Subject: Six-axis arc welding robot

We build welding cells and sell them through dealers to shops that make trailers, racks and tubular frames. We need our own floor-standing six-axis robot for MIG/MAG welding, complete with wire feeder and torch, to go with the cabinet we already make. We expect to sell 400 a year.

It should reach 2,000 mm to the centre of the wrist. It must carry 10 kg, torch included, with the centre of mass up to 100 mm beyond the tool flange and 50 mm off its axis. Our cabinet is set up for axis speeds, from foot to flange, of 247, 197, 197, 350, 350 and 1,280°/s. The robot must turn through at least 300° on its foot, and the wire tip must return to within 0.1 mm. The forearm has to enter frames through openings 270 mm wide, with nothing loose on it to catch.

The complete robot may weigh 240 kg, which is what our dealers can lift. It must hold its pose if the power fails and still know its position after four weeks switched off. It works among spatter and grinding dust, so IP54.

These are fixed: floor plates with four M16 anchors on a 340 mm square, a tool flange to ISO 9409-1-63-4-M6, a Euro torch connector, 1.2 mm wire at 250 A, and 220 V three-phase supply to the motors.

A dealer's fitter must be able to renew the cables on site without taking the axes apart.

The robot without its cabinet should cost us no more than €11,000 to make. We have turning, milling, welding, sheet-metal and assembly shops. Foundries, moulders, gear cutters, platers, painters, harness makers and the usual drive suppliers are within a day's drive.

# The design

## What the arm has to hold

The worst static case is the arm stretched level with 10 kg on it. I estimate 89 kg beyond the shoulder, centred 0.85 m out. The payload hangs 2.02 m out. J2 then holds (89 × 0.85 + 10 × 2.02) × 9.81 ≈ 940 N m.

At the wrist, the payload's lever from J5 is √(215² + 50²) = 221 mm. It gives 22 N m, and the wrist's own weight brings this to about 25 N m.

J1 carries no weight moment, but it must turn about 160 kg m² at full reach.

## Layout: cable first, then motors

| Choice | Alternative | Why it loses |
|---|---|---|
| Torch cable through the forearm | Cable outside | A slack loop of the 28 mm cable, bent at five diameters, is 280 mm across. It would not enter a 270 mm opening |
| J5 and J6 motors at the fork's root, with belts | Motors in the wrist | A 200 W motor with its shaft is 140 mm long. The fork is 126 mm wide inside and must also pass the cable |
| Solid J1 reducer, harness round it | Hollow reducer | Three lines of 20, 25 and 20 mm need a 47 mm bore. The motor moves off the axis and needs another gear stage, which adds cost |
| Larger J2 drive | Balancer | A 3 kW motor through 121:1 already gives 980 N m |
| Iron base and turret, aluminium arm | Iron throughout | The castings of lower arm and elbow, 23 kg together, would gain 39 kg and take the robot past 240 kg |

The links are 862 mm from shoulder to elbow, a 210 mm offset, and 915 mm along the forearm. The shoulder stands 200 mm ahead of J1. Reach is 200 + 862 + √(210² + 915²) = 2,001 mm. A lower arm of 860 mm would fall 1 mm short of the brief.

## Six drives

| Axis | Static need, N m | Motor and reduction | Rated / peak, N m |
|---|---|---|---|
| J1 | 0 | 3 kW, cycloidal 81:1 | 620 / 1,850 |
| J2 | 940 | 3 kW, cycloidal 121:1 | 980 / 2,500 |
| J3 | 260 | 1.5 kW, cycloidal 126:1 | 410 / 1,030 |
| J4 | 25 | 400 W, belt 32:52, strain wave 50:1 | 60 / 106 |
| J5 | 25 | 200 W, belt 1:1, strain wave 80:1 | 29 / 56 |
| J6 | 4.9 | 200 W, belt, bevels and spur gears, 18.6:1 | 10.7 / 24 |

J1 accelerates at 1,850 / 160 = 11.6 rad/s² and reaches full speed in 0.37 s. The reducers of J1 to J5 have their main bearings built in.

Every joint's motor has a brake. J2's holds 22 × 121 = 2,660 N m at the joint.

## Bolting steel drives to an aluminium arm

Nine M12 screws on a 104 mm circle hold J2's output. At 61 kN each and a friction of 0.15 they carry 9 × 61 × 0.15 × 52 = 4,280 N m, more than the brake can apply.

An M12 head alone would press on the aluminium with 61,000 / 111 = 550 MPa and sink in. A 6 mm ring of 42CrMo4 therefore lies under the heads. J3 has a similar ring, and J5 a 3 mm disc.

The lower arm is a hollow beam with 9 mm walls. Two windows let the line for J3 to J6 in and out; the welding line runs outside. I estimate 85 MPa at the edge of the lower window in an emergency stop, still to be tested. As-cast A356 yields near 85 MPa, T6 near 165; the model does not call for T6 yet, and must.

## A wrist with a hole through it

The torch cable runs through a guide tube of 50 mm bore inside the J4 drive, between the fork's beams, and into the flange's 40 mm bore. An endless swivel in the torch mount keeps J6 from twisting it.

J6's motor therefore drives round the hole: belt, bevel pair, then a 17-tooth pinion on a 96-tooth ring gear. Each spur tooth is thinned by 0.06 mm, so the mesh has 0.12 mm of play at 38.4 mm radius. The bent torch puts the wire tip 61 mm off the axis, where that becomes 0.19 mm. This is too much for a 0.1 mm target.

The ring gear is therefore split. Its wide half carries the torque. Four springs turn the thin half against the pinion with 4 × 50 N × 29.5 mm = 5.9 N m and take up this mesh's play. A 10 kg tool 50 mm off the axis pulls with 4.9 N m; springs of 32 N would give way at 3.8 N m.

## Making 400 a year

Dies for the large links would have to be paid off over only 400 robots a year, so the links are sand-cast. The castings have 1.5° of draft on most drawn walls and generally 3 mm of stock on machined faces.

| Pieces | Material | Process |
|---|---|---|
| Base, turret | ductile iron | sand-cast, milled |
| Arm links, wrist body, side covers, harness box | aluminium A356 | sand-cast, milled |
| Panel, doors, brackets, motor plates, retainer | mild steel S235 | laser-cut |
| Hub and belt covers | aluminium 6061-T6 | laser-cut |
| Gaskets | rubber NBR | laser-cut |
| Pulleys, hollow shaft, bearing holder, adapter ring | aluminium 6061-T6 | turned; pulley teeth hobbed |
| Tool flange, bearing ring, trunnion, bearing spacers | steel C45 | turned |
| Clamp rings and disc; input shaft | alloy steel 42CrMo4 | laser-cut; turned |
| Spur gears | case-hardening steel 16MnCr5 | turned, hobbed, hardened, ground |
| Stop dog | structural steel S355 | turned |
| Guide tube, its flange | stainless steel 304 | sawn, laser-cut, welded |
| Feeder spacers; slide shelf | phenolic laminate; acetal | turned; laser-cut |

Motors, reducers, bearings, belts, bevel gears, connectors, feeder, collision sensor and torch are bought.

## A harness that can be changed on site

Three lines leave the connector panel: J1 and J2, J3 to J6, and a coaxial welding line. They lie as a rolling loop round the base's pedestal, with an acetal shelf under the upper run.

They rise through a window in the turret into a box that is part of the harness. A fitter releases the ties through that window and the clamp through the panel's opening. The turret stays on.

The J5 and J6 leads have a plug at each end, and a hatch in the sleeve lets a fitter's fingers reach them.

## Order of assembly

1. Fit the J1 and J2 drives to the turret, set it on the base and bolt it from below.
2. Lay the base harness, then add the lower arm and the elbow.
3. Build the forearm and wrist on a bench and bolt them in as one unit.
4. Fit the small motors and belts, lay and plug the cables, and close the covers. The J4 motor, the harness plates and the belt cover go on in flange sealant.
5. Add feeder and torch, then zero the axes on their drilled marks.

## Check against the brief

| Target | Verdict |
|---|---|
| 400 a year | Served by sand castings, laser-cut plates and bought drives |
| Reach 2,000 mm | Met, 2,001 mm |
| 10 kg at the stated offset | To be tested: on estimated masses J2 has only 4% in hand, so the links must be weighed; if they are heavier, J2 needs a larger drive |
| Axis speeds | To be tested: they need 3,330 to 4,740 rpm from motors rated at 3,000. J1 to J3 need up to 4,140 rpm, and their motors are ordered for a top speed of 4,500; J4 to J6 need up to 4,740, and theirs are ordered for 5,000. A faster winding may draw more current from the cabinet, which has to be measured |
| Turn 300° | Met, 340° |
| Return within 0.1 mm | To be tested |
| 270 mm opening, nothing loose | Width met with J4 at zero, 235 mm over the covers' ribs. Turning J4 inside sweeps about 2 × √(115² + 87²) = 288 mm, more than the opening: the buyer must be asked if J4 can stay near zero there; if not, the covers must shrink at their upper edges. The torch cable runs between the beams; whether its bow stays there at both ends of J5's travel is to be tested |
| 240 kg | Not shown yet: the estimate, 217 kg with feeder and torch, leaves 23 kg in hand, so all parts must be weighed |
| Hold without power | Met on every axis; brake / static need in N m: J2 2,660 / 940, J3 1,730 / 260, J4 103 / 25, J5 102 / 25, J6 24 / 4.9 |
| Position after four weeks | Met on paper: 672 h × 0.3 mA = 0.2 Ah, from AA lithium cells of about 2 Ah |
| IP54 | To be tested; the connector panel, harness box, hatch and side covers have gaskets, but the belt cover, the J4 motor's flange and the elbow's harness plates sit metal to metal. These are bedded in flange sealant, which a fitter has to renew each time he loosens them |
| Anchors, flange, Euro connector, wire, supply | Met: four 18 mm holes on a 340 mm square; four M6 on a 63 mm circle; M33x2 Euro socket; torch for 1.2 mm wire; 220 V motors |
| 250 A | To be tested: the weld socket, Euro plug, swivel and torch are rated 350 A, but the cable's heating is not known |
| Cables renewed on site | Provided for; to be tested on the first robot |
| €11,000 | Not costed; served by the solid J1 reducer, no balancer and sand casting. Bought and made parts must be priced before release |

These weak spots stay open:

- J1's stop dog bends in a full-speed collision and must then be replaced; the buyer must be asked if that will do.
- The J2 and J3 buffers stop only slow run-ins; the drives' monitored limits do the rest. J4 to J6 have no hard stops. The cabinet's limits must be proved safety-rated, or full-speed stops added.
- Play returns at J6 above 5.9 N m. A 10 kg tool 50 mm off the axis stays below that at rest, but not when J6 turns it quickly. Springs this stiff also cost some tooth wear. J6's acceleration in a weld must be capped to the 1.0 N m left, and the wear worked out.
- The harness loops at shoulder and elbow stand well out to the far side, and the cell must leave room for them, which the buyer has yet to confirm.
- Some shrinkage is likely in the sill of the base's panel opening, away from the anchors; the foundry must add a riser or chill there.

design.py (build123d, millimetres) builds the pieces and their assembly, and ends with product, the parts list, where each made piece names the folder of its shop programs. Its other words: bodies: what moves as one, the first standing still; joins: how the copies of a body hold; joints: a tree, each at 0 in the pose drawn; couples: gears, screws, belts and cables; springs: their two ends; cables: drawn only; order: each copy with the way it comes from, and how far; show: about six seconds of the product at work; stands: false if it is held, hung or bolted down; mounted: what a wall, door or bench holds; yearly: how many are made in a year; spec: the ratings, loads, sizes and flows of such a product; drives: what moves each axis; tools: tool points with their payload. Part 1 of 5:

FILE: design.py
"""Six-axis hollow-wrist arc welding robot with wire feeder and MIG/MAG torch: 2000 mm reach, 10 kg payload."""

import functools
import math
from typing import NamedTuple

from build123d import *


# ---------------------------------------------------------------- Axes
J2_AHEAD, J2_HIGH = 200, 390
ARM_LENGTH, ELBOW_OFFSET, FOREARM_LENGTH, FLANGE_DROP = 862, 210, 915, 115
J2_RANGE, J3_RANGE, OVERRUN = (-95, 80), (-70, 90), 3  # their stops lie so far beyond the controller's limits
ARM_LEAN, ELBOW_LIFT, WRIST_TILT = 16, 1.5, -2

# Each link has its origin on its axis; x points to the rear, y to the far side.
TURRET = Location()
ARM = Pos(-J2_AHEAD, 0, J2_HIGH) * Rot(0, ARM_LEAN, 0)
ELBOW = ARM * Pos(0, 0, ARM_LENGTH) * Rot(0, ELBOW_LIFT, 0)
FOREARM = ELBOW * Pos(-FOREARM_LENGTH, 0, ELBOW_OFFSET)  # origin at the wrist centre
WRIST = FOREARM * Rot(0, WRIST_TILT, 0)

# ---------------------------------------------------------------- Standards
STOCK, DRAFT = 3, 1.5  # machining stock and draft of the castings
PITCH = {3: 0.5, 4: 0.7, 5: 0.8, 6: 1, 8: 1.25, 10: 1.5, 12: 1.75, 16: 2}
CLEAR = {3: 3.4, 4: 4.5, 5: 5.5, 6: 6.6, 8: 9, 10: 11, 12: 13.5, 16: 18}
HEAD = {3: (5.5, 2.5), 4: (7, 3), 5: (8.5, 4), 6: (10, 5), 8: (13, 6), 10: (16, 8), 12: (18, 10), 16: (24, 14)}  # ISO 4762: head, key
BUTTON_HEAD = {3: 5.7, 4: 7.6, 5: 9.5, 6: 10.5, 8: 14}  # ISO 7380
WASHER = {3: (3.2, 7, 0.5), 4: (4.3, 9, 0.8), 6: (6.4, 12, 1.6), 8: (8.4, 16, 1.6)}  # ISO 7089: bore, outside, thickness
DRILL_POINT, MARK_D, MARK_DEPTH = 140, 2, 1.5
PLAY, WIDE_PLAY = 0.04, 0.1  # off the diameter of a spigot, and of one in a large milled bore
TIGHT, SHAFT_TIGHT, WARM_TIGHT = 0.015, 0.02, 0.05  # interference of a small bearing or pin, of a large bearing on its shaft, and of one in aluminium
LEAD_IN, EDGE_BREAK = 0.5, 0.3
WAYS = {"+X": (1, 0, 0), "-X": (-1, 0, 0), "+Y": (0, 1, 0), "-Y": (0, -1, 0), "+Z": (0, 0, 1), "-Z": (0, 0, -1)}
CENTRE = [(0, 0)]
ON_FLOOR = (Align.CENTER, Align.CENTER, Align.MIN)


def at(x, y, z, way="+Z"):
    """A face through a point that looks that way."""
    return Plane((x, y, z), x_dir=(0, 1, 0) if "X" in way else (1, 0, 0), z_dir=WAYS[way])


def ring(circle, count, first=0.0):
    return [(circle / 2 * math.cos(a), circle / 2 * math.sin(a)) for a in (math.radians(first + 360 * k / count) for k in range(count))]


def grid(across, along):
    return [(u * across / 2, v * along / 2) for u, v in ((1, 1), (-1, 1), (-1, -1), (1, -1))]


def pair(apart):
    return [(-apart / 2, 0), (apart / 2, 0)]


def oblong(width, height, radius, u=0, v=0):
    return [(u + a, v + b, radius) for a, b in grid(width, height)]


# ---------------------------------------------------------------- Sketches and cast forms
def rounded(corners, inset=0.0):
    """For each corner (u, v, radius) of a polygon, moved in by inset: the start, middle and end of its arc."""
    points = [Vector(c[0], c[1]) for c in corners]
    hand = math.copysign(1, sum(a.cross(b).Z for a, b in zip(points, points[1:] + points[:1])))
    arcs = []
    for k, point in enumerate(points):
        come, go = (point - points[k - 1]).normalized(), (points[(k + 1) % len(points)] - point).normalized()
        turn = math.atan2(come.cross(go).Z, come.dot(go))
        left = Vector(0, 0, 1).cross(come + go).normalized()
        point = point + left * (hand * inset / math.cos(turn / 2))
        radius = max(corners[k][2] - hand * math.copysign(1, turn) * inset, min(corners[k][2], 2)) if corners[k][2] else 0
        reach = radius * math.tan(abs(turn) / 2)
        arcs.append((point - come * reach, point + left * math.copysign(radius / math.cos(turn / 2) - radius, turn), point + go * reach))
    return arcs


def outline(corners, inset=0.0):
    arcs, edges = rounded(corners, inset), []
    for (start, middle, end), following in zip(arcs, arcs[1:] + arcs[:1]):
        if (end - start).length > 1e-6:
            edges.append(Edge.make_three_point_arc(start, middle, end))
        if (following[0] - end).length > 1e-6:
            edges.append(Edge.make_line(end, following[0]))
    return Wire(edges)


def sketch(plane, corners, inset=0.0):
    return plane * Face(outline(corners, inset))


def chamfered(profile):
    """A turned profile (diameter, z, chamfer) as plain (diameter, z) points."""
    points, out = [Vector(p[0] / 2, p[1]) for p in profile], []
    for k, point in enumerate(points):
        size = profile[k][2] if len(profile[k]) > 2 else 0
        ends = [point + (points[j % len(points)] - point).normalized() * size for j in (k - 1, k + 1)] if size else [point]
        out += [(round(2 * p.X, 4), round(p.Y, 4)) for p in ends]
    return out


def section(profile):
    """The half section of a turned piece, to revolve about z."""
    return sketch(Plane.XZ, [(d / 2, z, 0) for d, z in chamfered(profile)])


def spun(plane, corners):
    """A cast round form about the plane's normal, from corners (radius, height, fillet)."""
    return plane * Solid.revolve(sketch(Plane.XZ, corners), 360, Axis.Z)


def boss(plane, d, length, edge=2.0, draft=2.0):
    """A round boss whose top, d across, lies in the plane; it widens toward its root."""
    return spun(plane, [(0, 0, 0), (d / 2, 0, edge), (d / 2 + length * math.tan(math.radians(draft)), -length, 0), (0, -length, 0)])


def end_edges(solid, way):
    return solid.faces().sort_by(Axis((0, 0, 0), way))[-1].outer_wire().edges()


def faces_in(piece, plane):
    return [face for face in piece.faces().filter_by(plane) if abs(plane.to_local_coords(face.center()).Z) < 0.01 and face.normal_at().dot(plane.z_dir) > 0]


def square_corners(piece, planes, way):
    """The square edges that run that way at the ends of the faces in these planes, each with the direction in which it points."""
    corners = []
    for wall in (face for plane in planes for face in faces_in(piece, plane)):
        for edge in wall.outer_wire().edges().filter_by(lambda edge: abs((edge @ 1 - edge @ 0).dot(Vector(WAYS[way]))) > max(0.95 * edge.length, 15)):
            other = next(face for face in piece.faces() if not face.is_same(wall) and any(edge.is_same(side) for side in face.edges()))
            first, second = wall.normal_at(), other.normal_at(edge @ 0.5)
            corners += [(edge, (first + second).normalized())] if first.dot(second) < 0.5 else []
    return corners


def block(plane, corners, length, edge=2.0, draft=2.0):
    """A boss of any outline whose top lies in the plane."""
    flare = length * math.tan(math.radians(draft))
    solid = Solid.make_loft([plane.offset(-length) * outline(corners, -flare), plane * outline(corners)], ruled=True)
    return solid.fillet(edge, end_edges(solid, plane.z_dir)) if edge else solid


def pillow(corners, near, far, edges=(0, 0), inset=0.0, parting=0.0):
    """A side outline (x, z, radius), drawn from the parting to y = near and y = far with draft, its edges rounded."""
    lean = math.tan(math.radians(DRAFT))
    solid = Solid.make_loft([at(0, y, 0, "-Y") * outline(corners, inset + abs(y - parting) * lean) for y in (near, parting, far)], ruled=True)
    for radius, way in zip(edges, ("-Y", "+Y")):
        if radius:
            solid = solid.fillet(radius, end_edges(solid, WAYS[way]))
    return solid


def even(rows, count):
    """Rows at even steps on curves through the given ones, which never overshoot."""
    steps = [math.hypot(b[0] - a[0], 0.5 * max(abs(v - u) for u, v in zip(a[1:], b[1:]))) for a, b in zip(rows, rows[1:])]
    rates = [[(v - u) / h for u, v in zip(a, b)] for a, b, h in zip(rows, rows[1:], steps)]
    slopes = [rates[0], *([2 * p * q / (p + q) if p * q > 0 else 0 for p, q in zip(a, b)] for a, b in zip(rates, rates[1:])), rates[-1]]
    out = []
    for i in range(count):
        s, k = i * sum(steps) / (count - 1), 0
        while k < len(steps) - 1 and s > steps[k]:
            s, k = s - steps[k], k + 1
        t, h = s / steps[k], steps[k]
        out.append([(1 + 2 * t) * (1 - t) ** 2 * a + t * (1 - t) ** 2 * h * p + t * t * (3 - 2 * t) * b + t * t * (t - 1) * h * q
                    for a, b, p, q in zip(rows[k], rows[k + 1], slopes[k], slopes[k + 1])])
    return out


def tower(rows, count, lean=0.0):
    """A smooth body through plan sections (z, x0, x1, y0, y1, front radius, rear radius); with lean, its ends have draft from y = 0."""
    wires, slope = [], math.tan(math.radians(lean))
    for z, x0, x1, y0, y1, front, rear in even(rows, count):
        back = [(x1 + slope * y0, y0, rear), *([(x1, 0, 0)] if lean else []), (x1 - slope * y1, y1, rear)]
        fore = [(x0 + slope * y1, y1, front), *([(x0, 0, 0)] if lean else []), (x0 - slope * y0, y0, front)]
        wires.append(Plane.XY.offset(z) * outline(back + fore))
    return Solid.make_loft(wires)


def slab(x0, x1, y0, y1, z0, z1):
    return Solid.make_box(x1 - x0, y1 - y0, z1 - z0, Plane((x0, y0, z0)))


def rod(plane, d, start, end):
    """A cylinder along the plane's normal."""
    return Solid.make_cylinder(d / 2, abs(end - start), plane.offset(min(start, end)))


# ---------------------------------------------------------------- Machined features; each plane looks toward the tool
class Flat(NamedTuple):
    """An open face: width x height, or round if it has no height."""
    plane: Plane
    width: float
    height: float = 0
    hollow: float = 0
    points: list = CENTRE
    stock: float = STOCK + 1

    def cutters(self):
        if self.height:
            return [Solid.extrude(sketch(self.plane, oblong(self.width, self.height, 0, *p)), self.plane.z_dir * self.stock) for p in self.points]
        return [rod(self.plane, self.width, 0, self.stock)]


class Pocket(NamedTuple):
    """A floor that is cleared within an outline, up to a height."""
    plane: Plane
    width: float
    height: float
    radius: float
    high: float = STOCK + 1

    def cutters(self):
        return [Solid.extrude(sketch(self.plane, oblong(self.width, self.height, self.radius)), self.plane.z_dir * self.high)]


class Bore(NamedTuple):
    """A flat-bottomed bore; one that fits is H7 and has a lead-in. One that lies deep is plunged with a flat drill."""
    plane: Plane
    d: float
    depth: float
    cored: float = 0
    fit: bool = False
    plunged: bool = False

    def cutters(self):
        mouth = [(self.d / 2, -LEAD_IN, 0), (self.d / 2 + LEAD_IN, 0, 0)] if self.fit else [(self.d / 2, 0, 0)]
        return [spun(self.plane, [(0, 0, 0), (0, -self.depth, 0), (self.d / 2, -self.depth, 0), *mouth])]


class Spigot(NamedTuple):
    """A round register whose end lies in the plane; it is cut free out to the diameter clear."""
    plane: Plane
    d: float
    length: float
    clear: float

    def cutters(self):
        return [spun(self.plane, [(self.d / 2 - LEAD_IN, 0, 0), (self.d / 2, -LEAD_IN, 0), (self.d / 2, -self.length, 0),
                                  (self.clear / 2, -self.length, 0), (self.clear / 2, 0, 0)])]


class Holes(NamedTuple):
    """Holes of a kind: drill, flat (bottomed), tap or ream; depth is that of the full diameter or the thread."""
    plane: Plane
    points: list
    d: float
    depth: float
    kind: str = "drill"
    through: bool = False
    counterbore: tuple = (0, 0)
    fine: float = 0

    @property
    def pitch(self):
        return self.fine or PITCH[self.d]

    @property
    def drill(self):
        """The drill's diameter."""
        if self.kind == "tap":
            return round((self.d - self.pitch) * 20) / 20, self.depth + (0 if self.through else 3 * self.pitch)
        return (round(self.d - 0.2, 1), self.depth + (0 if self.through else 1)) if self.kind == "ream" else (self.d, self.depth)

    def seats(self, lift=0.0):
        return [self.plane.location * Pos(u, v, lift - self.counterbore[1]) for u, v in self.points]

    def threads(self):
        return [{"male": False, "d": self.d, "pitch": self.pitch, "from": spot(p), "to": spot(p, 0, 0, -self.depth)} for p in self.seats()]

    def cutters(self):
        (d, deep), (wide, sunk) = self.drill, self.counterbore
        corners = [(0, 0), *([(wide / 2, 0), (wide / 2, -sunk)] if wide else []), (self.d / 2, -sunk), (self.d / 2, -self.depth)]
        corners += [(d / 2, -self.depth), (d / 2, -deep)] if deep > self.depth else []
        corners.append((0, -deep - (0 if self.through or self.kind == "flat" else d / 2 / math.tan(math.radians(DRILL_POINT / 2)))))
        hole = spun(Plane.XY, [(*c, 0) for c in corners])
        return [self.plane.location * Pos(u, v) * hole for u, v in self.points]


def tapped(plane, points, size, depth, through=False, fine=0):
    return Holes(plane, points, size, depth, "tap", through, fine=fine)


def drilled(plane, points, size, depth, counterbore=(0, 0)):
    """Clearance holes for screws of that size."""
    return Holes(plane, points, CLEAR[size], depth, through=True, counterbore=counterbore)


def zero_mark(plane):
    """A jig-drilled witness mark. Each axis has one on both its links, which line up when it is zeroed"""
    return Holes(plane.offset(1), CENTRE, MARK_D, MARK_DEPTH + 1)


def cut(*features):
    """Takes machined features out of the part that is being built."""
    add([cutter for feature in features for cutter in feature.cutters()], mode=Mode.SUBTRACT)


def spot(place, *point):
    return [round(v, 3) for v in (place * Pos(*point or (0, 0, 0))).position]


def heading(place, *way):
    return [round(v, 5) for v in ((place * Pos(*way)).position - place.position).normalized()]


# ---------------------------------------------------------------- Sizes of the bought drives
class Reducer(NamedTuple):
    """Two-stage cycloidal reducer. z = 0 is the seat of its case; the motor lies toward +z."""
    flange_d: float
    flange: float
    case_d: float
    spigot: float
    case: float
    output_d: float
    output: float
    case_circle: float
    case_screw: int
    output_circle: float
    output_screw: int

    @property
    def case_holes(self):
        return ring(self.case_circle, 16, 11.25)

    @property
    def output_holes(self):
        return ring(self.output_circle, 9)

    @property
    def dowel_hole(self):
        """Between two screws; it clocks the link, so that the grease ports line up."""
        return ring(self.output_circle, 1, DOWEL_ANGLE)


RV100 = Reducer(189, 24, 160, 22, 45, 136, 56, 174, 8, 104, 12)
RV42 = Reducer(159, 20, 133, 18, 38, 112, 48, 147, 6, 84, 10)
MOTOR_ABOVE_SEAT, OUTPUT_RECESS, HUB_PLATE = 47, 5, 22
INPUT_HUB_D, INPUT_SEAL_D, INPUT_GEAR_END = 40, 55, -43
PLUG_BORE, NIPPLE_OFF, OUTPUT_DOWEL, DOWEL_ANGLE = 32, 25, (8, 20), 20
GREASE_PORTS = pair(2 * NIPPLE_OFF)  # through each output: the outlet and the inlet
BIG_FRAME, BIG_SPIGOT, BIG_CIRCLE, BIG_FLANGE, BIG_SHAFT, BIG_SHAFT_LENGTH = 130, 110, 145, 14, 22, 55
STACK_3KW, STACK_1500W, BRAKE_LENGTH, ENCODER_LENGTH = 140, 105, 63, 32
SMALL_FRAME, SMALL_SPIGOT, SMALL_CIRCLE, SMALL_FLANGE, SMALL_SHAFT, SMALL_SHAFT_LENGTH = 60, 50, 70, 6, 14, 30
STACK_400W, STACK_200W, SMALL_BRAKE, SMALL_ENCODER = 64, 56, 30, 24
BIG_BOLTS, SMALL_BOLTS = ring(BIG_CIRCLE, 4, 45), ring(SMALL_CIRCLE, 4, 45)


def case_side(seat, size, thread=18):
    """What a housing has on the reducer's side."""
    return [Bore(seat.offset(2 - size.spigot), size.case_d - 6, 4), Bore(seat, size.case_d, size.spigot + 2, size.case_d - 8, True),
            tapped(seat, size.case_holes, size.case_screw, thread)]


def motor_side(face, size, thread=14):
    """What a housing has on the motor's side: its register, the seat of the shaft seal, four threads."""
    return [Bore(face, BIG_SPIGOT, 6, 0, True), Bore(face.offset(-6), INPUT_SEAL_D, 14, 0, True),
            Bore(face.offset(-20), INPUT_SEAL_D - 7, MOTOR_ABOVE_SEAT - size.spigot - 21), tapped(face, BIG_BOLTS, 8, thread)]


def hub_side(face, size, ports=GREASE_PORTS):
    """What a link has behind a reducer's output: screw holes, the seat of a sealing cap, the ways for grease, a dowel hole."""
    return [drilled(face, size.output_holes, size.output_screw, HUB_PLATE + 1), Bore(face, PLUG_BORE, HUB_PLATE + 1, 0, True),
            tapped(face, ports, 6, 8), Holes(face, ports, 5, HUB_PLATE + 1, through=True),
            Holes(face, size.dowel_hole, OUTPUT_DOWEL[0], HUB_PLATE + 1, "ream", True)]


# ---------------------------------------------------------------- Sizes of the harness
TRUNK_D, LINE_D, HARNESS_D = 25, 20, 18  # sleeve of J3 to J6; sleeve of J1 and J2, and the welding line; the two branches on the turret's flank
LINES = (LINE_D, TRUNK_D, LINE_D)  # side by side round the pedestal, from the outside in: J1 and J2, J3 to J6, welding
LINE_PITCH = (TRUNK_D + LINE_D) / 2 + 0.2
LEAD_D, WRIST_LEAD_D, TORCH_CABLE_D = 10, 7, 28


# ---------------------------------------------------------------- Base
FOOT, FOOT_HIGH, FOOT_PAD, FLOOR_UNDER, FLOOR_TOP, BASE_TOP, BASE_WALL = 424, 18, 70, 5, 20, 191, 9
BASE_ROWS = [(17, 209.5, 30), (30, 207, 76), (60, 202, 146), (100, 197.5, 178), (140, 195.6, 189), (BASE_TOP + STOCK, 194, 192)]  # z, half width, corner radius
ANCHOR_SQUARE, ANCHOR_SEAT = 340, 26
J1_SEAT = 215
J1_OUTPUT = J1_SEAT - RV100.output
PEDESTAL_TOP, PEDESTAL_UNDER = J1_OUTPUT + OUTPUT_RECESS, J1_OUTPUT - HUB_PLATE
PANEL_Y, PANEL_Z, PANEL_WIDTH, PANEL_HEIGHT, PANEL_RIM = 216, 96, 264, 140, 15
PANEL = at(0, PANEL_Y, PANEL_Z, "+Y")
PANEL_SCREWS = [*grid(PANEL_WIDTH - PANEL_RIM, PANEL_HEIGHT - PANEL_RIM), *grid(88, PANEL_HEIGHT - PANEL_RIM)]
STOP_RADIUS, STOP_INSIDE = 167, 160  # the dog of J1 meets a cast tooth 1 degree past each end of the range
STOP_STEPS = [(22, 188), (90, 163)]  # width and top of that tooth, and of the buttress under it
LOWER_RUN_R, UPPER_RUN_R = 150, 118  # middle radii of the harness on the floor, and where it turns with the turret
SHELF_UNDER, SHELF_RADII, SHELF_ARC, SHELF_RIBS, SHELF_RIB = 149, (87, 158), (-62, 96), (-52, 24, 90), 12  # the slide shelf under the upper run
SHELF_SCREWS = [ring(2 * SHELF_RADII[1] - 13, 1, angle)[0] for angle in SHELF_RIBS]
SHELF_THREADS = tapped(at(0, 0, SHELF_UNDER), SHELF_SCREWS, 4, 9)
SADDLE = Plane((80, 105, 88), x_dir=(0, 0, 1), z_dir=(0, 1, 0))  # the harness is clamped to a post that faces the panel's opening
SADDLE_POST, SADDLE_SCREWS = (22, 134), pair(80)  # width and top of that post
SADDLE_THREADS = tapped(SADDLE, SADDLE_SCREWS, 4, 12)
FLOOR_EARTH, GREASE_WAY, GREASE_WAY_D = at(45, 165, FLOOR_TOP), at(0, 0, 64, "+Y"), 22
BASE_MARK = zero_mark(at(0, 194, BASE_TOP - 4, "+Y"))
BASE_BELOW = [Flat(at(0, 0, 0, "-Z"), FOOT_PAD + 8, FOOT_PAD + 8, points=grid(FOOT - FOOT_PAD, FOOT - FOOT_PAD)),
              Bore(at(0, 0, PEDESTAL_UNDER - STOCK - 1, "-Z"), 126, STOCK + 1), *hub_side(at(0, 0, PEDESTAL_UNDER, "-Z"), RV100, GREASE_PORTS[1:]),
              tapped(at(FLOOR_EARTH.origin.X, FLOOR_EARTH.origin.Y, FLOOR_UNDER, "-Z"), CENTRE, 5, FLOOR_TOP - FLOOR_UNDER, True),
              Holes(at(0, 0, 0, "-Z"), [(side * 198, side * 172) for side in (-1, 1)], 8, 10, "ream")]  # for two locating pins in the floor plate
BASE_ABOVE = [Flat(at(0, 0, BASE_TOP), 396, hollow=364), Flat(at(0, 0, PEDESTAL_TOP), 170), Bore(at(0, 0, PEDESTAL_TOP), RV100.output_d, OUTPUT_RECESS, fit=True),
              drilled(at(0, 0, 75), grid(ANCHOR_SQUARE, ANCHOR_SQUARE), 16, 76, (34, 75 - ANCHOR_SEAT))]  # M16 anchors
PANEL_SEAT, PANEL_THREADS = Flat(PANEL, PANEL_WIDTH + 20, PANEL_HEIGHT + 48, stock=6), tapped(PANEL, PANEL_SCREWS, 5, 10)
BASE_PORTS = tapped(at(0, 0, FLOOR_TOP), ring(300, 4, 45), 8, FLOOR_TOP - FLOOR_UNDER, True)  # plugged ports, which hold it on the fixture


@functools.cache
def base_body():
    with BuildPart() as body:
        add(tower([(z, -h, h, -h, h, r, r) for z, h, r in BASE_ROWS], 12))
        add(block(at(0, 0, FOOT_HIGH), oblong(FOOT - 1, FOOT - 1, 28), FOOT_HIGH - FLOOR_UNDER, 0))
        for u, v in grid(FOOT - FOOT_PAD, FOOT - FOOT_PAD):
            add(block(at(u, v, -STOCK, "-Z"), oblong(FOOT_PAD - 2, FOOT_PAD - 2, 28), STOCK + FLOOR_UNDER, 0, 4))
        add(block(at(0, (PANEL_Y + 2 + 120) / 2, PANEL_Z + PANEL_HEIGHT / 2 + 2), oblong(PANEL_WIDTH + 4, PANEL_Y + 2 - 120, 7),
                  PANEL_Z + PANEL_HEIGHT / 2 + 2 - FLOOR_UNDER, 4, 1.2))
    return body.part


@functools.cache
def base_room():
    """The ring-shaped room in which the harness rolls, with the way to the connector panel."""
    rows = [(FLOOR_TOP, 198, 160), (60, 193, 162), (100, 188.5, 171), (140, 186.3, 181), (BASE_TOP + STOCK + 2, 194 - BASE_WALL, 183)]
    with BuildPart() as room:
        add(tower([(z, -h, h, -h, h, r, r) for z, h, r in rows], 8))
        extrude(sketch(PANEL.offset(8), oblong(PANEL_WIDTH - 2 * PANEL_RIM, PANEL_HEIGHT - 2 * PANEL_RIM, 10)), amount=PANEL_Y + 8 - 130, dir=(0, -1, 0))
        add(spun(Plane.XY, [(0, 0, 0), (118, 0, 0), (112, 24, 10), (84, 95, 80), (82, PEDESTAL_TOP + STOCK, 3), (0, PEDESTAL_TOP + STOCK, 0)]), mode=Mode.SUBTRACT)
        for k, (wide, top) in enumerate(STOP_STEPS):
            extrude(sketch(at(0, wide / 2, 0, "-Y"), [(STOP_INSIDE + k, top, 3), (STOP_INSIDE + k, 135 + k, 8), (194, 85 + k, 0), (194, top, 0)]),
                    amount=wide, dir=(0, -1, 0), mode=Mode.SUBTRACT)
        rib = Solid.extrude(sketch(at(0, SHELF_RIB / 2, 0, "-Y"), [(76, SHELF_UNDER, 0), (SHELF_RADII[1], SHELF_UNDER, 0), (SHELF_RADII[1], SHELF_UNDER - 14, 4),
                                                                   (76, SHELF_UNDER - 34, 0)]), (0, -SHELF_RIB, 0))
        add([rib.rotate(Axis.Z, angle) for angle in SHELF_RIBS], mode=Mode.SUBTRACT)
        (x, y, _), (wide, top) = SADDLE.origin, SADDLE_POST
        extrude(sketch(at(0, 0, FLOOR_TOP - 1), [(x + wide / 2, y, 3), (x - wide / 2, y, 3), (x - wide / 2 + 4, y - 28, 6), (40, 40, 0), (52, 32, 0), (x + wide / 2, y - 24, 6)]),
                amount=top - FLOOR_TOP + 1, dir=(0, 0, 1), mode=Mode.SUBTRACT)
    return room.part


def pedestal_room():
    """The hollow under the J1 reducer, with the way for its grease line."""
    return spun(Plane.XY, [(0, -1, 0), (104, -1, 0), (72, 90, 80), (70, PEDESTAL_UNDER - STOCK, 5), (0, PEDESTAL_UNDER - STOCK, 0)]) + rod(GREASE_WAY, GREASE_WAY_D, 50, 115)


def make_base():
    with BuildPart() as base:
        add(base_body())
        add([base_room(), pedestal_room()], mode=Mode.SUBTRACT)
        cut(*BASE_BELOW, *BASE_ABOVE, PANEL_SEAT, PANEL_THREADS, BASE_PORTS, SHELF_THREADS, SADDLE_THREADS, BASE_MARK)
    return base.part


# ---------------------------------------------------------------- Turret
TURRET_UNDER = BASE_TOP + 3
TURRET_ROWS = [(TURRET_UNDER - STOCK, -194, 194, -194, 194, 191, 191), (203, -199, 193, -192, 192, 184, 188), (226, -216, 186, -174, 172, 150, 168),
               (244, -230, 175, -146, 118, 104, 114), (262, -243, 160, -118, 72, 62, 68), (285, -259, 132, -99, 66, 34, 40),
               (310, -275, 88, -91, 65, 26, 26), (350, -291, 18, -87, 64, 24, 22), (402, -288, -58, -84, 63, 24, 20), (462, -250, -122, -81, 62, 24, 20)]
TURRET_ROOM_ROWS = [(TURRET_UNDER - STOCK - 2, -185.5, 185, -185, 185, 182, 181), (202, -190, 184, -182, 182, 174, 178), (221, -202, 177, -166, 163, 143, 159),
                    (237, -214, 168, -140, 113, 100, 109), (256, -227, 153, -111, 65, 56, 61), (281, -245, 125, -90, 57, 26, 32), (305, -261, 82, -82, 56, 18, 18)]
BARREL_R, BARREL_NEAR, BARREL_FAR = 112, -88, 69
OUTPUT_Y = 78  # both outputs meet the lower arm here
J2_SEAT = OUTPUT_Y - RV100.output
J2_MOTOR, J1_MOTOR = J2_SEAT - MOTOR_ABOVE_SEAT, J1_SEAT + MOTOR_ABOVE_SEAT
BOX_SLOPE = 54
BOX_SEAT = Plane((168, 0, 262), x_dir=(0, 1, 0), z_dir=(math.sin(math.radians(BOX_SLOPE)), 0, math.cos(math.radians(BOX_SLOPE))))
BOX_WIDTH, BOX_HEIGHT, BOX_DEPTH, BOX_WALL, BOX_WINDOW = 126, 92, 68, 4, 106
BOX_SCREWS = grid(BOX_WIDTH - 16, BOX_HEIGHT - 16)
LIFT_PAD_Y, LIFT_PAD_Z = 196, 216
LIFT_THREADS = [tapped(at(0, WAYS[way][1] * LIFT_PAD_Y, LIFT_PAD_Z, way), pair(60), 10, 16) for way in ("-Y", "+Y")]
FLANK_CLIP = at(55, -130, 287, "-Y")
LUG_ANGLE, LUG_HALF, LUG_RADII, LUG_Y = -21, 7.5, (98, 154), 49  # the stop lug of J2 on the lower arm, with radial flanks; degrees from the arm's line, to the rear
RIM_CUT_Y, SHOULDER_R, SHOULDER_Y = 45, 127, 73  # the lug runs in a gap of the barrel's rim, which ends in two shoulders
J2_BUFFER_D, J2_BUFFER_HIGH, J2_BUFFER_R, J2_BUFFER_Y = 25, 20, 114, 59.5


def about_j2(angle, radius, aside=0.0):
    """x and z from the J2 axis: out along a ray that leans so far to the rear, and then square to it."""
    s, c = math.sin(math.radians(angle)), math.cos(math.radians(angle))
    return radius * s + aside * c, radius * c - aside * s


def on_turret(angle, radius, aside, y):
    x, z = about_j2(angle, radius, aside)
    return Vector(x - J2_AHEAD, y, z + J2_HIGH)


def ray(angle):
    return Vector(0, 0, 1).rotate(Axis.Y, angle)


SHOULDERS = [(LUG_ANGLE + end + way * (OVERRUN + LUG_HALF), way) for end, way in zip(J2_RANGE, (-1, 1))]  # where the lug's flank meets a buffer
SHOULDER_SEATS = [Pocket(Plane(on_turret(angle, J2_BUFFER_R, way * (J2_BUFFER_HIGH - 10), RIM_CUT_Y), x_dir=ray(angle), z_dir=(0, 1, 0)), 48, 20, 9, 31)
                  for angle, way in SHOULDERS]
BUFFER_SEATS = [Plane(on_turret(angle, J2_BUFFER_R, way * J2_BUFFER_HIGH, J2_BUFFER_Y), x_dir=ray(angle), z_dir=ray(angle - way * 90)) for angle, way in SHOULDERS]
J2_BUFFERS = [tapped(seat, CENTRE, 6, 13) for seat in BUFFER_SEATS]
TURRET_MARKS = [zero_mark(at(0, LIFT_PAD_Y, TURRET_UNDER + 7, "+Y")), zero_mark(Plane(on_turret(LUG_ANGLE, BARREL_R - 2, 0, RIM_CUT_Y - 6), z_dir=ray(LUG_ANGLE)))]
# The stop dog of J1 is a soft steel pin that hangs from a deep socket, 54 above the tooth. It bears the drive's peak (11 kN) without a set. In a run-in at full speed,
# reach and load (1490 J) it bends through 42 degrees, over 43 mm at 38 kN at most; it would take 1950 J. It is renewed through the panel's opening
DOG_D, DOG_MOUTH, DOG_SUNK, DOG_FREE = 30, 242, 42, 76
DOG_SEAT = at(-STOP_RADIUS, 0, DOG_MOUTH + DOG_SUNK, "-Z")
DOG_GROOVE = (8, 9, 25)  # start, width, diameter: a set screw from the far side holds the dog here
DOG_LOCK = Holes(at(-STOP_RADIUS, 76, DOG_SEAT.origin.Z - DOG_GROOVE[0] - DOG_GROOVE[1] / 2, "+Y"), CENTRE, 8, 64, "tap", True, (11, 40))
HANGER_ANGLE, HANGER_R, HANGER_Z = -47, 132, 218.5  # the harness is tied to a plate under the turret, a hand's reach inside the window
HANGER_SEAT = at(*ring(2 * HANGER_R, 1, HANGER_ANGLE)[0], HANGER_Z, "-Z").rotated((0, 0, HANGER_ANGLE))
HANGER_SCREWS = pair(24)
J1_DRAIN = Holes(at(0, 73.5, J1_MOTOR), CENTRE, 6, 12, "tap", counterbore=(10, 3))  # old grease leaves here
TURRET_BELOW = [Bore(at(0, 0, J1_SEAT - STOCK - 1, "-Z"), 206, STOCK + 1, 150), *case_side(at(0, 0, J1_SEAT, "-Z"), RV100),
                Flat(at(0, 0, TURRET_UNDER, "-Z"), 410, hollow=360), Bore(DOG_SEAT.offset(DOG_SUNK + STOCK + 1), DOG_D + 8, STOCK + 1, plunged=True),
                Bore(DOG_SEAT.offset(DOG_SUNK), DOG_D, DOG_SUNK, fit=True, plunged=True),
                Bore(HANGER_SEAT.offset(STOCK + 1), 56, STOCK + 1), tapped(HANGER_SEAT, HANGER_SCREWS, 5, 10)]
TURRET_ABOVE = [Pocket(at(0, 27, J1_MOTOR), 136, 190, 20.5), *motor_side(at(0, 0, J1_MOTOR), RV100),
                J1_DRAIN, Holes(J1_DRAIN.plane, CENTRE, 5, MOTOR_ABOVE_SEAT - RV100.spigot - 1, through=True)]
TURRET_FAR = [Bore(at(-J2_AHEAD, J2_SEAT + STOCK + 1, J2_HIGH, "+Y"), 194, STOCK + 1, 150), *case_side(at(-J2_AHEAD, J2_SEAT, J2_HIGH, "+Y"), RV100),
              Flat(at(0, LIFT_PAD_Y, LIFT_PAD_Z, "+Y"), 104, 46), LIFT_THREADS[1], *SHOULDER_SEATS, DOG_LOCK]
TURRET_NEAR = [Bore(at(-J2_AHEAD, J2_MOTOR - STOCK - 1, J2_HIGH, "-Y"), 172, STOCK + 1), *motor_side(at(-J2_AHEAD, J2_MOTOR, J2_HIGH, "-Y"), RV100),
               Flat(at(0, -LIFT_PAD_Y, LIFT_PAD_Z, "-Y"), 104, 46), LIFT_THREADS[0],
               Bore(FLANK_CLIP.offset(STOCK + 1), 24, STOCK + 1), tapped(FLANK_CLIP, CENTRE, 6, 12)]
BOX_FACE, BOX_THREADS = Flat(BOX_SEAT, BOX_WIDTH + 14, BOX_HEIGHT + 14), tapped(BOX_SEAT, BOX_SCREWS, 5, 11)
TURRET_PORTS = tapped(at(0, 0, LIFT_PAD_Z + 20), grid(28, 356), 8, 38, True)  # plugged ports in the pads, which hold it on the fixture


def barrel(x, z, radius, near, far):
    """A joint's barrel along y, widest at y = 0."""
    lean = math.tan(math.radians(DRAFT))
    return spun(at(x, 0, z, "+Y"), [(0, near, 0), (radius + lean * near, near, 2.5), (radius, 0, 0), (radius - lean * far, far, 2.5), (0, far, 0)])


def well(plane, d, depth):
    """A cast recess whose floor, d across, lies in the plane."""
    return spun(plane, [(0, 0, 0), (d / 2, 0, 3), (d / 2 + depth * math.tan(math.radians(2)), depth, 0), (0, depth, 0)])


def motor_recess(seat, d, depth):
    """The cast well of a large motor: its seat is a ring with four bosses, and the floor round it lies deeper."""
    floor = seat.offset(STOCK - depth)
    lands = [boss(Plane(seat.from_local_coords((u, v, STOCK)), seat.x_dir, seat.z_dir), size, depth + 1, 0, 4)
             for (u, v), size in (((0, 0), 126), *((p, 24) for p in BIG_BOLTS))]
    return well(floor, d - 1, 80 + depth).cut(*lands)


def box_pad():
    top, foot = (BOX_SEAT.from_local_coords((0, v, STOCK + 0.8)) for v in (BOX_HEIGHT / 2 + 3, -BOX_HEIGHT / 2 - 3))
    return pillow([(top.X, top.Z, 4), (70, top.Z - 4, 4), (70, 212, 4), (foot.X - 14, 212, 4), (foot.X, foot.Z, 4)], -BOX_WIDTH / 2 - 1, BOX_WIDTH / 2 + 1, (2, 2))


@functools.cache
def turret_body():
    with BuildPart() as body:
        add(tower(TURRET_ROWS, 22, DRAFT))
        add(barrel(-J2_AHEAD, J2_HIGH, BARREL_R, BARREL_NEAR, BARREL_FAR))
        add(box_pad())
        add(spun(Plane.XY, [(0, 220, 0), (101, 220, 0), (101, 252, 8), (0, 284, 0)]))  # over the J1 reducer
        for side in ("-Y", "+Y"):  # pads for the lifting brackets
            add(block(at(0, WAYS[side][1] * (LIFT_PAD_Y + STOCK), LIFT_PAD_Z, side), oblong(96, 38, 7), 70))
        add(boss(FLANK_CLIP.offset(STOCK), 22, 45))
        side_view = lambda *corners: [(x, -z, r) for angle, radius, aside, r in corners for x, z in [about_j2(angle, radius, aside)]]
        for angle, way in SHOULDERS:
            back = way * (J2_BUFFER_HIGH - 10)
            add(block(at(-J2_AHEAD, SHOULDER_Y, J2_HIGH, "+Y"), side_view((angle, 90, back, 2), (angle, SHOULDER_R, back, 3), (angle, SHOULDER_R, back + way * 26, 16),
                                                                          (angle, 84, back + way * 54, 3)), SHOULDER_Y, 0, DRAFT))
        (fore, _), (aft, _), face = *SHOULDERS, J2_BUFFER_HIGH - 2.5
        gap = side_view((fore, 80, -face, 0), (fore, 170, -face, 0), (-70, 260, 0, 0), (10, 260, 0, 0), (aft, 170, face, 0), (aft, 80, face, 0))
        add(block(at(-J2_AHEAD, RIM_CUT_Y, J2_HIGH, "-Y"), [(x, -v, r) for x, v, r in gap], 34, 0, DRAFT), mode=Mode.SUBTRACT)
        add(pillow([(-233, TURRET_UNDER + 1, 3), (-212, 226, 3), (-186, 226, 3), (-186, TURRET_UNDER + 1, 3)], -12, 12, (2, 2)))  # pointer at the front
        add(block(at(178, -92, 210, "-Y"), oblong(22, 26, 6), 92, draft=1))  # pointer at the rear
        add(motor_recess(at(-J2_AHEAD, J2_MOTOR, J2_HIGH, "-Y"), 200, 16), mode=Mode.SUBTRACT)
        add(well(at(-J2_AHEAD, J2_SEAT + STOCK, J2_HIGH, "+Y"), 200, 60), mode=Mode.SUBTRACT)
        add(well(at(-J2_AHEAD, J2_SEAT - RV100.spigot + 1, J2_HIGH, "+Y"), RV100.case_d - 8, 30), mode=Mode.SUBTRACT)
    return body.part


@functools.cache
def turret_room():
    """The hollow under the turret's skirt, the reducer's well and the harness way."""
    with BuildPart() as room:
        add(tower(TURRET_ROOM_ROWS, 14))
        add(rod(Plane.XY, 204, J1_SEAT - STOCK, 330), mode=Mode.SUBTRACT)
        add(rod(at(-J2_AHEAD, 0, J2_HIGH, "+Y"), 2 * BARREL_R + 6, -120, 120), mode=Mode.SUBTRACT)
        extrude(sketch(at(0, 0, 250), oblong(186, 260, 4)), amount=80, dir=(0, 0, 1), mode=Mode.SUBTRACT)
        extrude(sketch(at(0, 0, DOG_MOUTH - STOCK), [(-138, -29, 26), (-138, 29, 26), (-260, 29, 0), (-260, -29, 0)]), amount=70, dir=(0, 0, 1), mode=Mode.SUBTRACT)
        extrude(sketch(DOG_LOCK.plane, oblong(24, 44, 10, 0, -10)), amount=60, dir=(0, -1, 0), mode=Mode.SUBTRACT)
        add(Solid.extrude(sketch(at(0, 0, HANGER_Z - STOCK), oblong(58, 18, 8, HANGER_R - 7)), (0, 0, 50)).rotate(Axis.Z, HANGER_ANGLE), mode=Mode.SUBTRACT)
        for u, v in BOX_SCREWS:
            add(rod(BOX_SEAT.shift_origin(BOX_SEAT.from_local_coords((u, v))), 18, -20, 0), mode=Mode.SUBTRACT)
        for side in (-1, 1):
            extrude(sketch(at(0, side * 190, 200), oblong(90, 40, 6)), amount=40, dir=(0, 0, 1), mode=Mode.SUBTRACT)
        add(spun(Plane.XY, [(0, 200, 0), (RV100.case_d / 2 - 4, 200, 0), (RV100.case_d / 2 - 4, J1_SEAT + RV100.spigot - 1, 3), (0, J1_SEAT + RV100.spigot - 1, 0)]))
        extrude(sketch(BOX_SEAT.offset(8), oblong(BOX_WINDOW, 58, 16)), amount=52, dir=-BOX_SEAT.z_dir)
    return room.part


def motor_well():
    """Where the J1 motor stands; it is open to the far side."""
    return Solid.extrude(sketch(at(0, 0, J1_MOTOR + STOCK), [(-76, -73, 22), (76, -73, 22), (76, 125, 0), (-76, 125, 0)]), (0, 0, 200))


@functools.cache
def machined_turret():
    with BuildPart() as turret:
        add(turret_body())
        add([turret_room(), motor_well()], mode=Mode.SUBTRACT)
        cut(*TURRET_BELOW, *TURRET_ABOVE, *TURRET_FAR, *TURRET_NEAR, BOX_FACE, BOX_THREADS, TURRET_PORTS, *J2_BUFFERS, *TURRET_MARKS)
    return turret.part


def make_turret():
    with BuildPart() as turret:
        add(machined_turret())
        tops = [face.outer_wire().edges().sort_by(Axis.Y)[-1] for seat in BUFFER_SEATS for face in faces_in(turret.part, seat)]
        chamfer([*tops, *(edge for edge, _ in square_corners(turret.part, [BOX_SEAT, *BUFFER_SEATS], "+Y"))], EDGE_BREAK)
    return turret.part


# The harness box stands on its open side, z = 0. The harness runs through it uncut, and is fitted and renewed with it while the turret stays on.
BOX_GLANDS = [[(-14, 26, 25), (14, 46, 25)], [(-15, 21, 32), (15, 46, 32)]]  # y, z and thread, in the near and in the far wall
BOX_OPEN = [Flat(at(0, 0, 0, "-Z"), BOX_WIDTH + 14, BOX_HEIGHT + 14)]
LID_EARTH = (0, 33)
BOX_LID = [drilled(at(0, 0, BOX_DEPTH + 1), BOX_SCREWS, 5, BOX_DEPTH + 2, (10, 3)), tapped(at(0, 0, BOX_DEPTH), [LID_EARTH], 4, BOX_WALL + 1, True)]
BOX_SIDES = [at(side * (BOX_WIDTH / 2 - 2.5), 0, 0, way) for side, way in ((-1, "-X"), (1, "+X"))]
BOX_GLAND_THREADS = [[tapped(face, [(y, z * face.z_dir.X)], size, 9, True, 1.5) for y, z, size in glands] for face, glands in zip(BOX_SIDES, BOX_GLANDS)]
BOX_NEAR, BOX_FAR = ([f for holes in wall for f in (Holes(holes.plane.offset(3), holes.points, holes.d + 9, 3, "flat"), holes)] for wall in BOX_GLAND_THREADS)


def box_body():
    return block(at(0, 0, BOX_DEPTH), oblong(BOX_WIDTH - 3, BOX_HEIGHT - 3, 6), BOX_DEPTH + STOCK, 3, DRAFT)


@functools.cache
def box_casting():
    with BuildPart() as box:
        add(box_body())
        x, y = BOX_WIDTH / 2 - BOX_WALL - 6.5, BOX_HEIGHT / 2 - BOX_WALL - 1.5
        u, v = BOX_SCREWS[0][0] - 9, BOX_SCREWS[0][1] - 7.5
        quarter = [(x, v, 2), (u, v, 4), (u, y, 3)]
        corners = [(a * p, b * q, r) for (a, b), turn in zip(grid(2, 2), (1, -1, 1, -1)) for p, q, r in quarter[::turn]]
        add(block(at(0, 0, BOX_DEPTH - BOX_WALL - 1), corners, BOX_DEPTH + 2, 2, DRAFT), mode=Mode.SUBTRACT)
    return box.part


def make_harness_box():
    with BuildPart() as box:
        add(box_casting())
        cut(*BOX_OPEN, *BOX_LID, *BOX_NEAR, *BOX_FAR)
    return box.part


# ---------------------------------------------------------------- Lower arm
ARM_OUTLINE = [(101, -104, 98), (97, 520, 2500), (79, ARM_LENGTH + 86, 80), (-93, ARM_LENGTH + 86, 84), (-93, ARM_LENGTH - 48, 90), (-25, 640, 600), (-29, 230, 650), (-145, -2, 45), (-82, -104, 76)]
ARM_NEAR, ARM_PARTING, ARM_WALL = 80, 112, 9
ARM_FAR_LOW, ARM_FAR_HIGH = 180, 154  # at J2 and at J3
HUB_Y = OUTPUT_Y - OUTPUT_RECESS
HUB_BACK = OUTPUT_Y + HUB_PLATE
HUBS = [(0, RV100, 140, ARM_FAR_LOW + 6), (ARM_LENGTH, RV42, 116, ARM_FAR_HIGH + 6)]  # z, reducer, opening, face of its cover
HUB_TAPER = 56  # so far the hub of J2 tapers out into the near wall, inside the arm, as J1 bends that wall to and fro round it
ARM_WINDOWS = [(12, 215, 150), (14, 695, 80)]  # x, z, length: where the harness goes in and out; the upper one is short, as J1 twists the arm's waist
LUG_FACE = at(0, LUG_Y, 0, "-Y")
LUG_OUTLINE = [(*about_j2(LUG_ANGLE, radius, side * radius * math.tan(math.radians(LUG_HALF))), r)
               for radius, side, r in ((LUG_RADII[0], -1, 4), (LUG_RADII[0], 1, 4), (LUG_RADII[1], 1, 17), (LUG_RADII[1], -1, 17))]
LUG_THREAD = tapped(LUG_FACE, [about_j2(LUG_ANGLE, 135)], 16, 20)  # takes the transport bracket, and is plugged in use
ARM_MARKS = [zero_mark(at(x, y, z, "-Y")) for (x, z), y in ((about_j2(LUG_ANGLE, 117), LUG_Y), ((0, ARM_LENGTH - 102), ARM_NEAR))]
ELBOW_STOP_RADIUS, ELBOW_STOP_ANGLES, ELBOW_STOP_D, ELBOW_STOP_Y = 150, (-12, 26), 26, 61  # degrees from the arm's line, to the rear
ELBOW_STOPS = [(ELBOW_STOP_RADIUS * math.sin(math.radians(a)), ARM_LENGTH - ELBOW_STOP_RADIUS * math.cos(math.radians(a))) for a in ELBOW_STOP_ANGLES]
MARK_PAD = Plane((8, ARM_NEAR - 3, 124), x_dir=(math.cos(math.radians(-20)), 0, math.sin(math.radians(-20))), z_dir=(0, -1, 0))
ARM_CLIP = at(44, 172, 435, "+Y")
# The twin clip of the loops over J3 sits on a ramp under the hub, which leads them away from the arm
RAMP_LIFT, RAMP_SIZE, HUB_CLIP_WIDTH, HUB_CLIP_SCREWS = 20, (24, 30), 26, [(0, -7), (0, 7)]
RAMP = at(25, 171, ARM_LENGTH - 100, "+Y").rotated((-RAMP_LIFT, 0, 0))
RAMP_THREADS = tapped(RAMP, HUB_CLIP_SCREWS, 6, 12)

ARM_EARTH = at(-30, 178, 130, "+Y")  # a bare spot face for the arm's earth lead, and for nothing else
ARM_VENTS = Holes(at(0, ARM_FAR_LOW + 2, 0, "+Y"), [(-96, 0), (42, -86), (0, 88 - ARM_LENGTH), (52, 72 - ARM_LENGTH)],
                  8.5, ARM_FAR_LOW + 2 - HUB_Y, through=True)  # hold it on the fixture


def cover_screws(opening):
    return ring(opening + 16, 6, 30)


ARM_INSIDE = [*(f for z, size, _, _ in HUBS for f in (Flat(at(0, HUB_Y, z, "-Y"), size.output_d + 26, hollow=size.output_d - 10),
                                                     Bore(at(0, HUB_Y, z, "-Y"), size.output_d, OUTPUT_RECESS, fit=True))),
              LUG_THREAD, tapped(MARK_PAD, pair(36), 5, 6), *ARM_MARKS]
ARM_OUTSIDE = [*(f for z, size, opening, y in HUBS for f in (
    Flat(at(0, y, z, "+Y"), opening + 40, hollow=opening), tapped(at(0, y, z, "+Y"), cover_screws(opening), 5, 12),
    Bore(at(0, HUB_BACK + STOCK + 1, z, "+Y"), size.output_circle + 26, STOCK + 1), *hub_side(at(0, HUB_BACK, z, "+Y"), size))),
    tapped(ARM_CLIP, CENTRE, 6, 12), RAMP_THREADS, Bore(ARM_EARTH.offset(3), 22, 3), tapped(ARM_EARTH, CENTRE, 5, 14, True)]


def j2_hub():
    """The back of the J2 hub, with the taper that runs out into the near wall."""
    top, floor, radius = HUB_BACK + STOCK, ARM_NEAR + ARM_WALL, RV100.output_d / 2 + 7
    foot = radius + HUB_TAPER
    return spun(at(0, 0, 0, "+Y"), [(0, top, 0), (radius, top, 2), (foot, floor, 60), (foot + 20, floor, 0), (foot + 20, ARM_NEAR, 0), (0, ARM_NEAR, 0)])


def arm_beam(inset, hub=None):
    """The arm's flowing beam: flat toward the turret, thinner toward the elbow. A hub in its near face is rounded into the flanks with that face."""
    slope = Plane((0, ARM_FAR_LOW - inset, 0), z_dir=(0, ARM_LENGTH, ARM_FAR_LOW - ARM_FAR_HIGH))
    beam = pillow(ARM_OUTLINE, ARM_NEAR + inset, ARM_FAR_LOW + 10, inset=inset, parting=ARM_PARTING).split(slope, Keep.BOTTOM)
    beam = beam.fillet(22 - inset, end_edges(beam, slope.z_dir))
    beam = beam.cut(hub).solid() if hub else beam
    flanks = beam.faces().filter_by(lambda face: abs(face.bounding_box().max.Y - ARM_PARTING) < 0.1)
    return beam.fillet(13 - inset, [edge for face in flanks for edge in face.edges() if edge.bounding_box().max.Y < ARM_PARTING - 1])


@functools.cache
def arm_body():
    with BuildPart() as body:
        add(arm_beam(0))
        for z, size, opening, y in HUBS:
            add(boss(at(0, HUB_Y - STOCK, z, "-Y"), size.output_d + 22, 20))
            add(boss(at(0, y + STOCK, z, "+Y"), opening + 32, 34))
        add(block(LUG_FACE, LUG_OUTLINE, ARM_NEAR + 6 - LUG_Y, 2, DRAFT))
        add(block(MARK_PAD, oblong(62, 26, 5), 8, 1.5))
        add(boss(ARM_CLIP, 22, 19))
        ramp = block(at(*RAMP.origin, "+Y").offset(8), oblong(*RAMP_SIZE, 5), 26, 0).split(RAMP, Keep.BOTTOM)
        add(ramp.fillet(1.5, end_edges(ramp, RAMP.z_dir)))
        add(boss(ARM_EARTH.offset(2), 18, 8))
        for x, z in ELBOW_STOPS:
            add(boss(at(x, ELBOW_STOP_Y, z, "-Y"), ELBOW_STOP_D, 26))
        with BuildSketch(at(0, ARM_NEAR + 3, ARM_LENGTH, "-Y")):  # the rib between the two stops
            with BuildLine():
                arc = CenterArc((0, 0), ELBOW_STOP_RADIUS, ELBOW_STOP_ANGLES[0] - 90, ELBOW_STOP_ANGLES[1] - ELBOW_STOP_ANGLES[0])
            SlotArc(arc, ELBOW_STOP_D + 8)
        extrude(amount=9, taper=15)
    return body.part


def arm_window(x, z, length):
    return Solid.extrude(sketch(at(x, 140, z, "+Y"), oblong(46, length, 22)), (0, 55, 0))


@functools.cache
def arm_room():
    with BuildPart() as room:
        add(arm_beam(ARM_WALL, j2_hub()))
        add(boss(at(0, HUB_BACK + STOCK, ARM_LENGTH, "+Y"), RV42.output_d + 14, 25, draft=12), mode=Mode.SUBTRACT)
        for z, _, opening, y in HUBS:
            add(boss(at(0, y - 20, z, "-Y"), opening + 30, 25), mode=Mode.SUBTRACT)
            add(rod(at(0, 0, z, "+Y"), opening, y - 24, y + 8))
        x, z = about_j2(LUG_ANGLE, 116)
        add(boss(at(x, ARM_NEAR + 19, z, "+Y"), 76, 14, draft=12), mode=Mode.SUBTRACT)  # ties the lug to the hub and the front wall
        add(boss(at(ARM_CLIP.origin.X, ARM_CLIP.origin.Y - 21, ARM_CLIP.origin.Z, "-Y"), 18, 15, draft=10), mode=Mode.SUBTRACT)
        add([arm_window(*window) for window in ARM_WINDOWS])
    return room.part


def make_lower_arm():
    with BuildPart() as arm:
        add(arm_body())
        add(arm_room(), mode=Mode.SUBTRACT)
        cut(*ARM_INSIDE, *ARM_OUTSIDE, ARM_VENTS)
    return arm.part


# ---------------------------------------------------------------- Elbow
ELBOW_WEB = [(-284, 178, 12), (-259, 50, 25), (-44, -80, 12), (60, -50, 12), (88, 4, 25), (152, 52, 60), (160, 104, 10), (-136, 104, 30), (-152, 178, 12)]
ELBOW_RIB = [(-273, 150, 6), (-252, 53, 20), (-84, -48, 6), (-84, -20, 6), (-230, 69, 14), (-248, 150, 6)]
ELBOW_HALF, ELBOW_WALL, J3_BARREL_R, J3_BARREL_NEAR = 52, 8, 96, -80
J3_SEAT = OUTPUT_Y - RV42.output
J3_MOTOR = J3_SEAT - MOTOR_ABOVE_SEAT
HEAD_R, HEAD_RIM_R, HEAD_FRONT, HEAD_REAR = 82, 90, -305, -143
J4_FIXED, J4_FIXED_D, J4_CIRCLE, J4_WALL_BACK = -272, 122, 106, -258
J4_CASE_SCREWS = ring(J4_CIRCLE, 12, 15)
J4_MOTOR_X, J4_MOTOR_Y, J4_MOTOR_RISE, CASE_WALL = -187, -125, 17, 8
J4_MOTOR = at(J4_MOTOR_X, J4_MOTOR_Y, ELBOW_OFFSET + J4_MOTOR_RISE, "-X")
BELT_CASE = [(78, 78, 76), (-7, 78, 76), (-168, 56, 12), (-168, -24, 12), (-15, -78, 76), (78, -78, 76)]  # y, z about the J4 line
BELT_CASE_PILOT, BELT_CASE_CIRCLE = 128, 142
BELT_COVER_SCREWS = [*(p for p in ring(BELT_CASE_CIRCLE, 8, 22.5) if p[0] > -40), (-129, 55), (-163.5, 17), (-129, -31)]
GLAND_PLATE_X, GLAND_PLATE_Z, GLAND_PLATE_Y, GLAND_PLATE_D, GLAND_HOLE = -157, 62, 56, 68, 44
GLAND_SCREWS = ring(56, 4, 45)
GLAND_SEATS = [at(GLAND_PLATE_X, side * GLAND_PLATE_Y, GLAND_PLATE_Z, way) for side, way in ((-1, "-Y"), (1, "+Y"))]
J3_BUFFER_D = 24
J3_BUFFER_ANGLES = [ELBOW_STOP_ANGLES[k] + J3_RANGE[k] + way * (OVERRUN + math.degrees((ELBOW_STOP_D + J3_BUFFER_D) / 2 / ELBOW_STOP_RADIUS))
                    for k, way in enumerate((-1, 1))]
J3_BUFFERS = [at(ELBOW_STOP_RADIUS * math.sin(math.radians(a)), ELBOW_STOP_Y - 2, -ELBOW_STOP_RADIUS * math.cos(math.radians(a)), "+Y")
              for a in J3_BUFFER_ANGLES]
FEEDER_PAD = at(104, 0, 106)
FEEDER_SCREWS = grid(76, 56)
SHELF = at(-88, 0, 106)
SHELF_SOCKETS = tapped(SHELF, [(0, -17), (0, 17)], 16, 15, True, 1.5)  # the leads of J5 and J6 are plugged in here
ELBOW_EARTH = at(-212, ELBOW_HALF - 1, 80, "+Y")
HEAD_PAD = at(HEAD_FRONT + 10, -HEAD_RIM_R - 2, ELBOW_OFFSET, "-Y")
ELBOW_MARKS = [zero_mark(at(0, BARREL_FAR - 7, 1.6 - J3_BARREL_R, "-Z")), zero_mark(HEAD_PAD)]
EYE_PAD = at(-212, 0, ELBOW_OFFSET + HEAD_R + 6)
ELBOW_FAR = [Bore(at(0, J3_SEAT + STOCK + 1, 0, "+Y"), 164, STOCK + 1, 120), *case_side(at(0, J3_SEAT, 0, "+Y"), RV42),
             Bore(GLAND_SEATS[1].offset(STOCK + 1), GLAND_PLATE_D + 6, STOCK + 1, GLAND_HOLE), tapped(GLAND_SEATS[1], GLAND_SCREWS, 4, 8),
             *(f for p in J3_BUFFERS for f in (Bore(p.offset(STOCK + 1), 28, STOCK + 1), tapped(p, CENTRE, 10, 18))),
             Bore(ELBOW_EARTH.offset(2), 20, 2), tapped(ELBOW_EARTH, CENTRE, 5, ELBOW_WALL + 1, True)]
ELBOW_NEAR = [Bore(at(0, J3_MOTOR - STOCK - 1, 0, "-Y"), 171, STOCK + 1), *motor_side(at(0, J3_MOTOR, 0, "-Y"), RV42, 18),
              Bore(GLAND_SEATS[0].offset(STOCK + 1), GLAND_PLATE_D + 6, STOCK + 1, GLAND_HOLE), tapped(GLAND_SEATS[0], GLAND_SCREWS, 4, 8)]
J4_MOTOR_SEAT = Pocket(at(J4_MOTOR_X - 10, J4_MOTOR_Y + 34, J4_MOTOR.origin.Z, "-Y"), 20, 100, 10, 80)
ELBOW_FRONT = [Flat(at(HEAD_FRONT, 0, ELBOW_OFFSET, "-X"), 2 * HEAD_RIM_R + 6, hollow=150),
               Bore(at(HEAD_FRONT, 0, ELBOW_OFFSET, "-X"), 160, J4_FIXED - 4 - HEAD_FRONT, 152), Bore(at(J4_FIXED - 4, 0, ELBOW_OFFSET, "-X"), J4_FIXED_D, 4, 84, True),
               Bore(at(J4_FIXED, 0, ELBOW_OFFSET, "-X"), 90, 19, 84), drilled(at(J4_FIXED, 0, ELBOW_OFFSET, "-X"), J4_CASE_SCREWS, 6, 18)]
CASE_FLOOR = at(J4_MOTOR_X + CASE_WALL, J4_MOTOR_Y, J4_MOTOR.origin.Z, "+X")
ELBOW_REAR = [Flat(at(HEAD_REAR, -45, ELBOW_OFFSET, "+X"), 252, 166), Bore(at(HEAD_REAR, 0, ELBOW_OFFSET, "+X"), BELT_CASE_PILOT, 5.2, 120, True),
              tapped(at(HEAD_REAR, 0, ELBOW_OFFSET, "+X"), BELT_COVER_SCREWS, 4, 8),
              Bore(at(J4_WALL_BACK + STOCK + 1, 0, ELBOW_OFFSET, "+X"), 120, STOCK + 1, 84),
              Pocket(CASE_FLOOR, 68, 65, 8.5, HEAD_REAR - J4_MOTOR_X - CASE_WALL),
              Pocket(CASE_FLOOR.offset(-CASE_WALL - 1), SMALL_SPIGOT + 4.4, SMALL_SPIGOT + 0.4, SMALL_SPIGOT / 2 + 0.2, CASE_WALL + 1),
              Holes(CASE_FLOOR, SMALL_BOLTS, 9, CASE_WALL + 1, through=True)]  # wide holes: the motor slides to tension the belt
ELBOW_ABOVE = [Pocket(FEEDER_PAD, 108, 88, 12), tapped(FEEDER_PAD, FEEDER_SCREWS, 8, 16),
               Pocket(SHELF, 42, 72, 12), SHELF_SOCKETS,
               Pocket(EYE_PAD, 58, 46, 6), tapped(EYE_PAD, CENTRE, 10, 15, True)]  # the last takes an eye bolt, and is plugged in use


def wedge(x0, x1, z0, z1, reach=174):
    """A slab between two x, with draft from y = 0 to both sides."""
    lean = reach * math.tan(math.radians(1.1))
    return Solid.extrude(sketch(at(0, 0, z0), [(x0, 0, 0), (x0 + lean, -reach, 0), (x1 - lean, -reach, 0), (x1, 0, 0),
                                               (x1 - lean, reach, 0), (x0 + lean, reach, 0)]), (0, 0, z1 - z0))
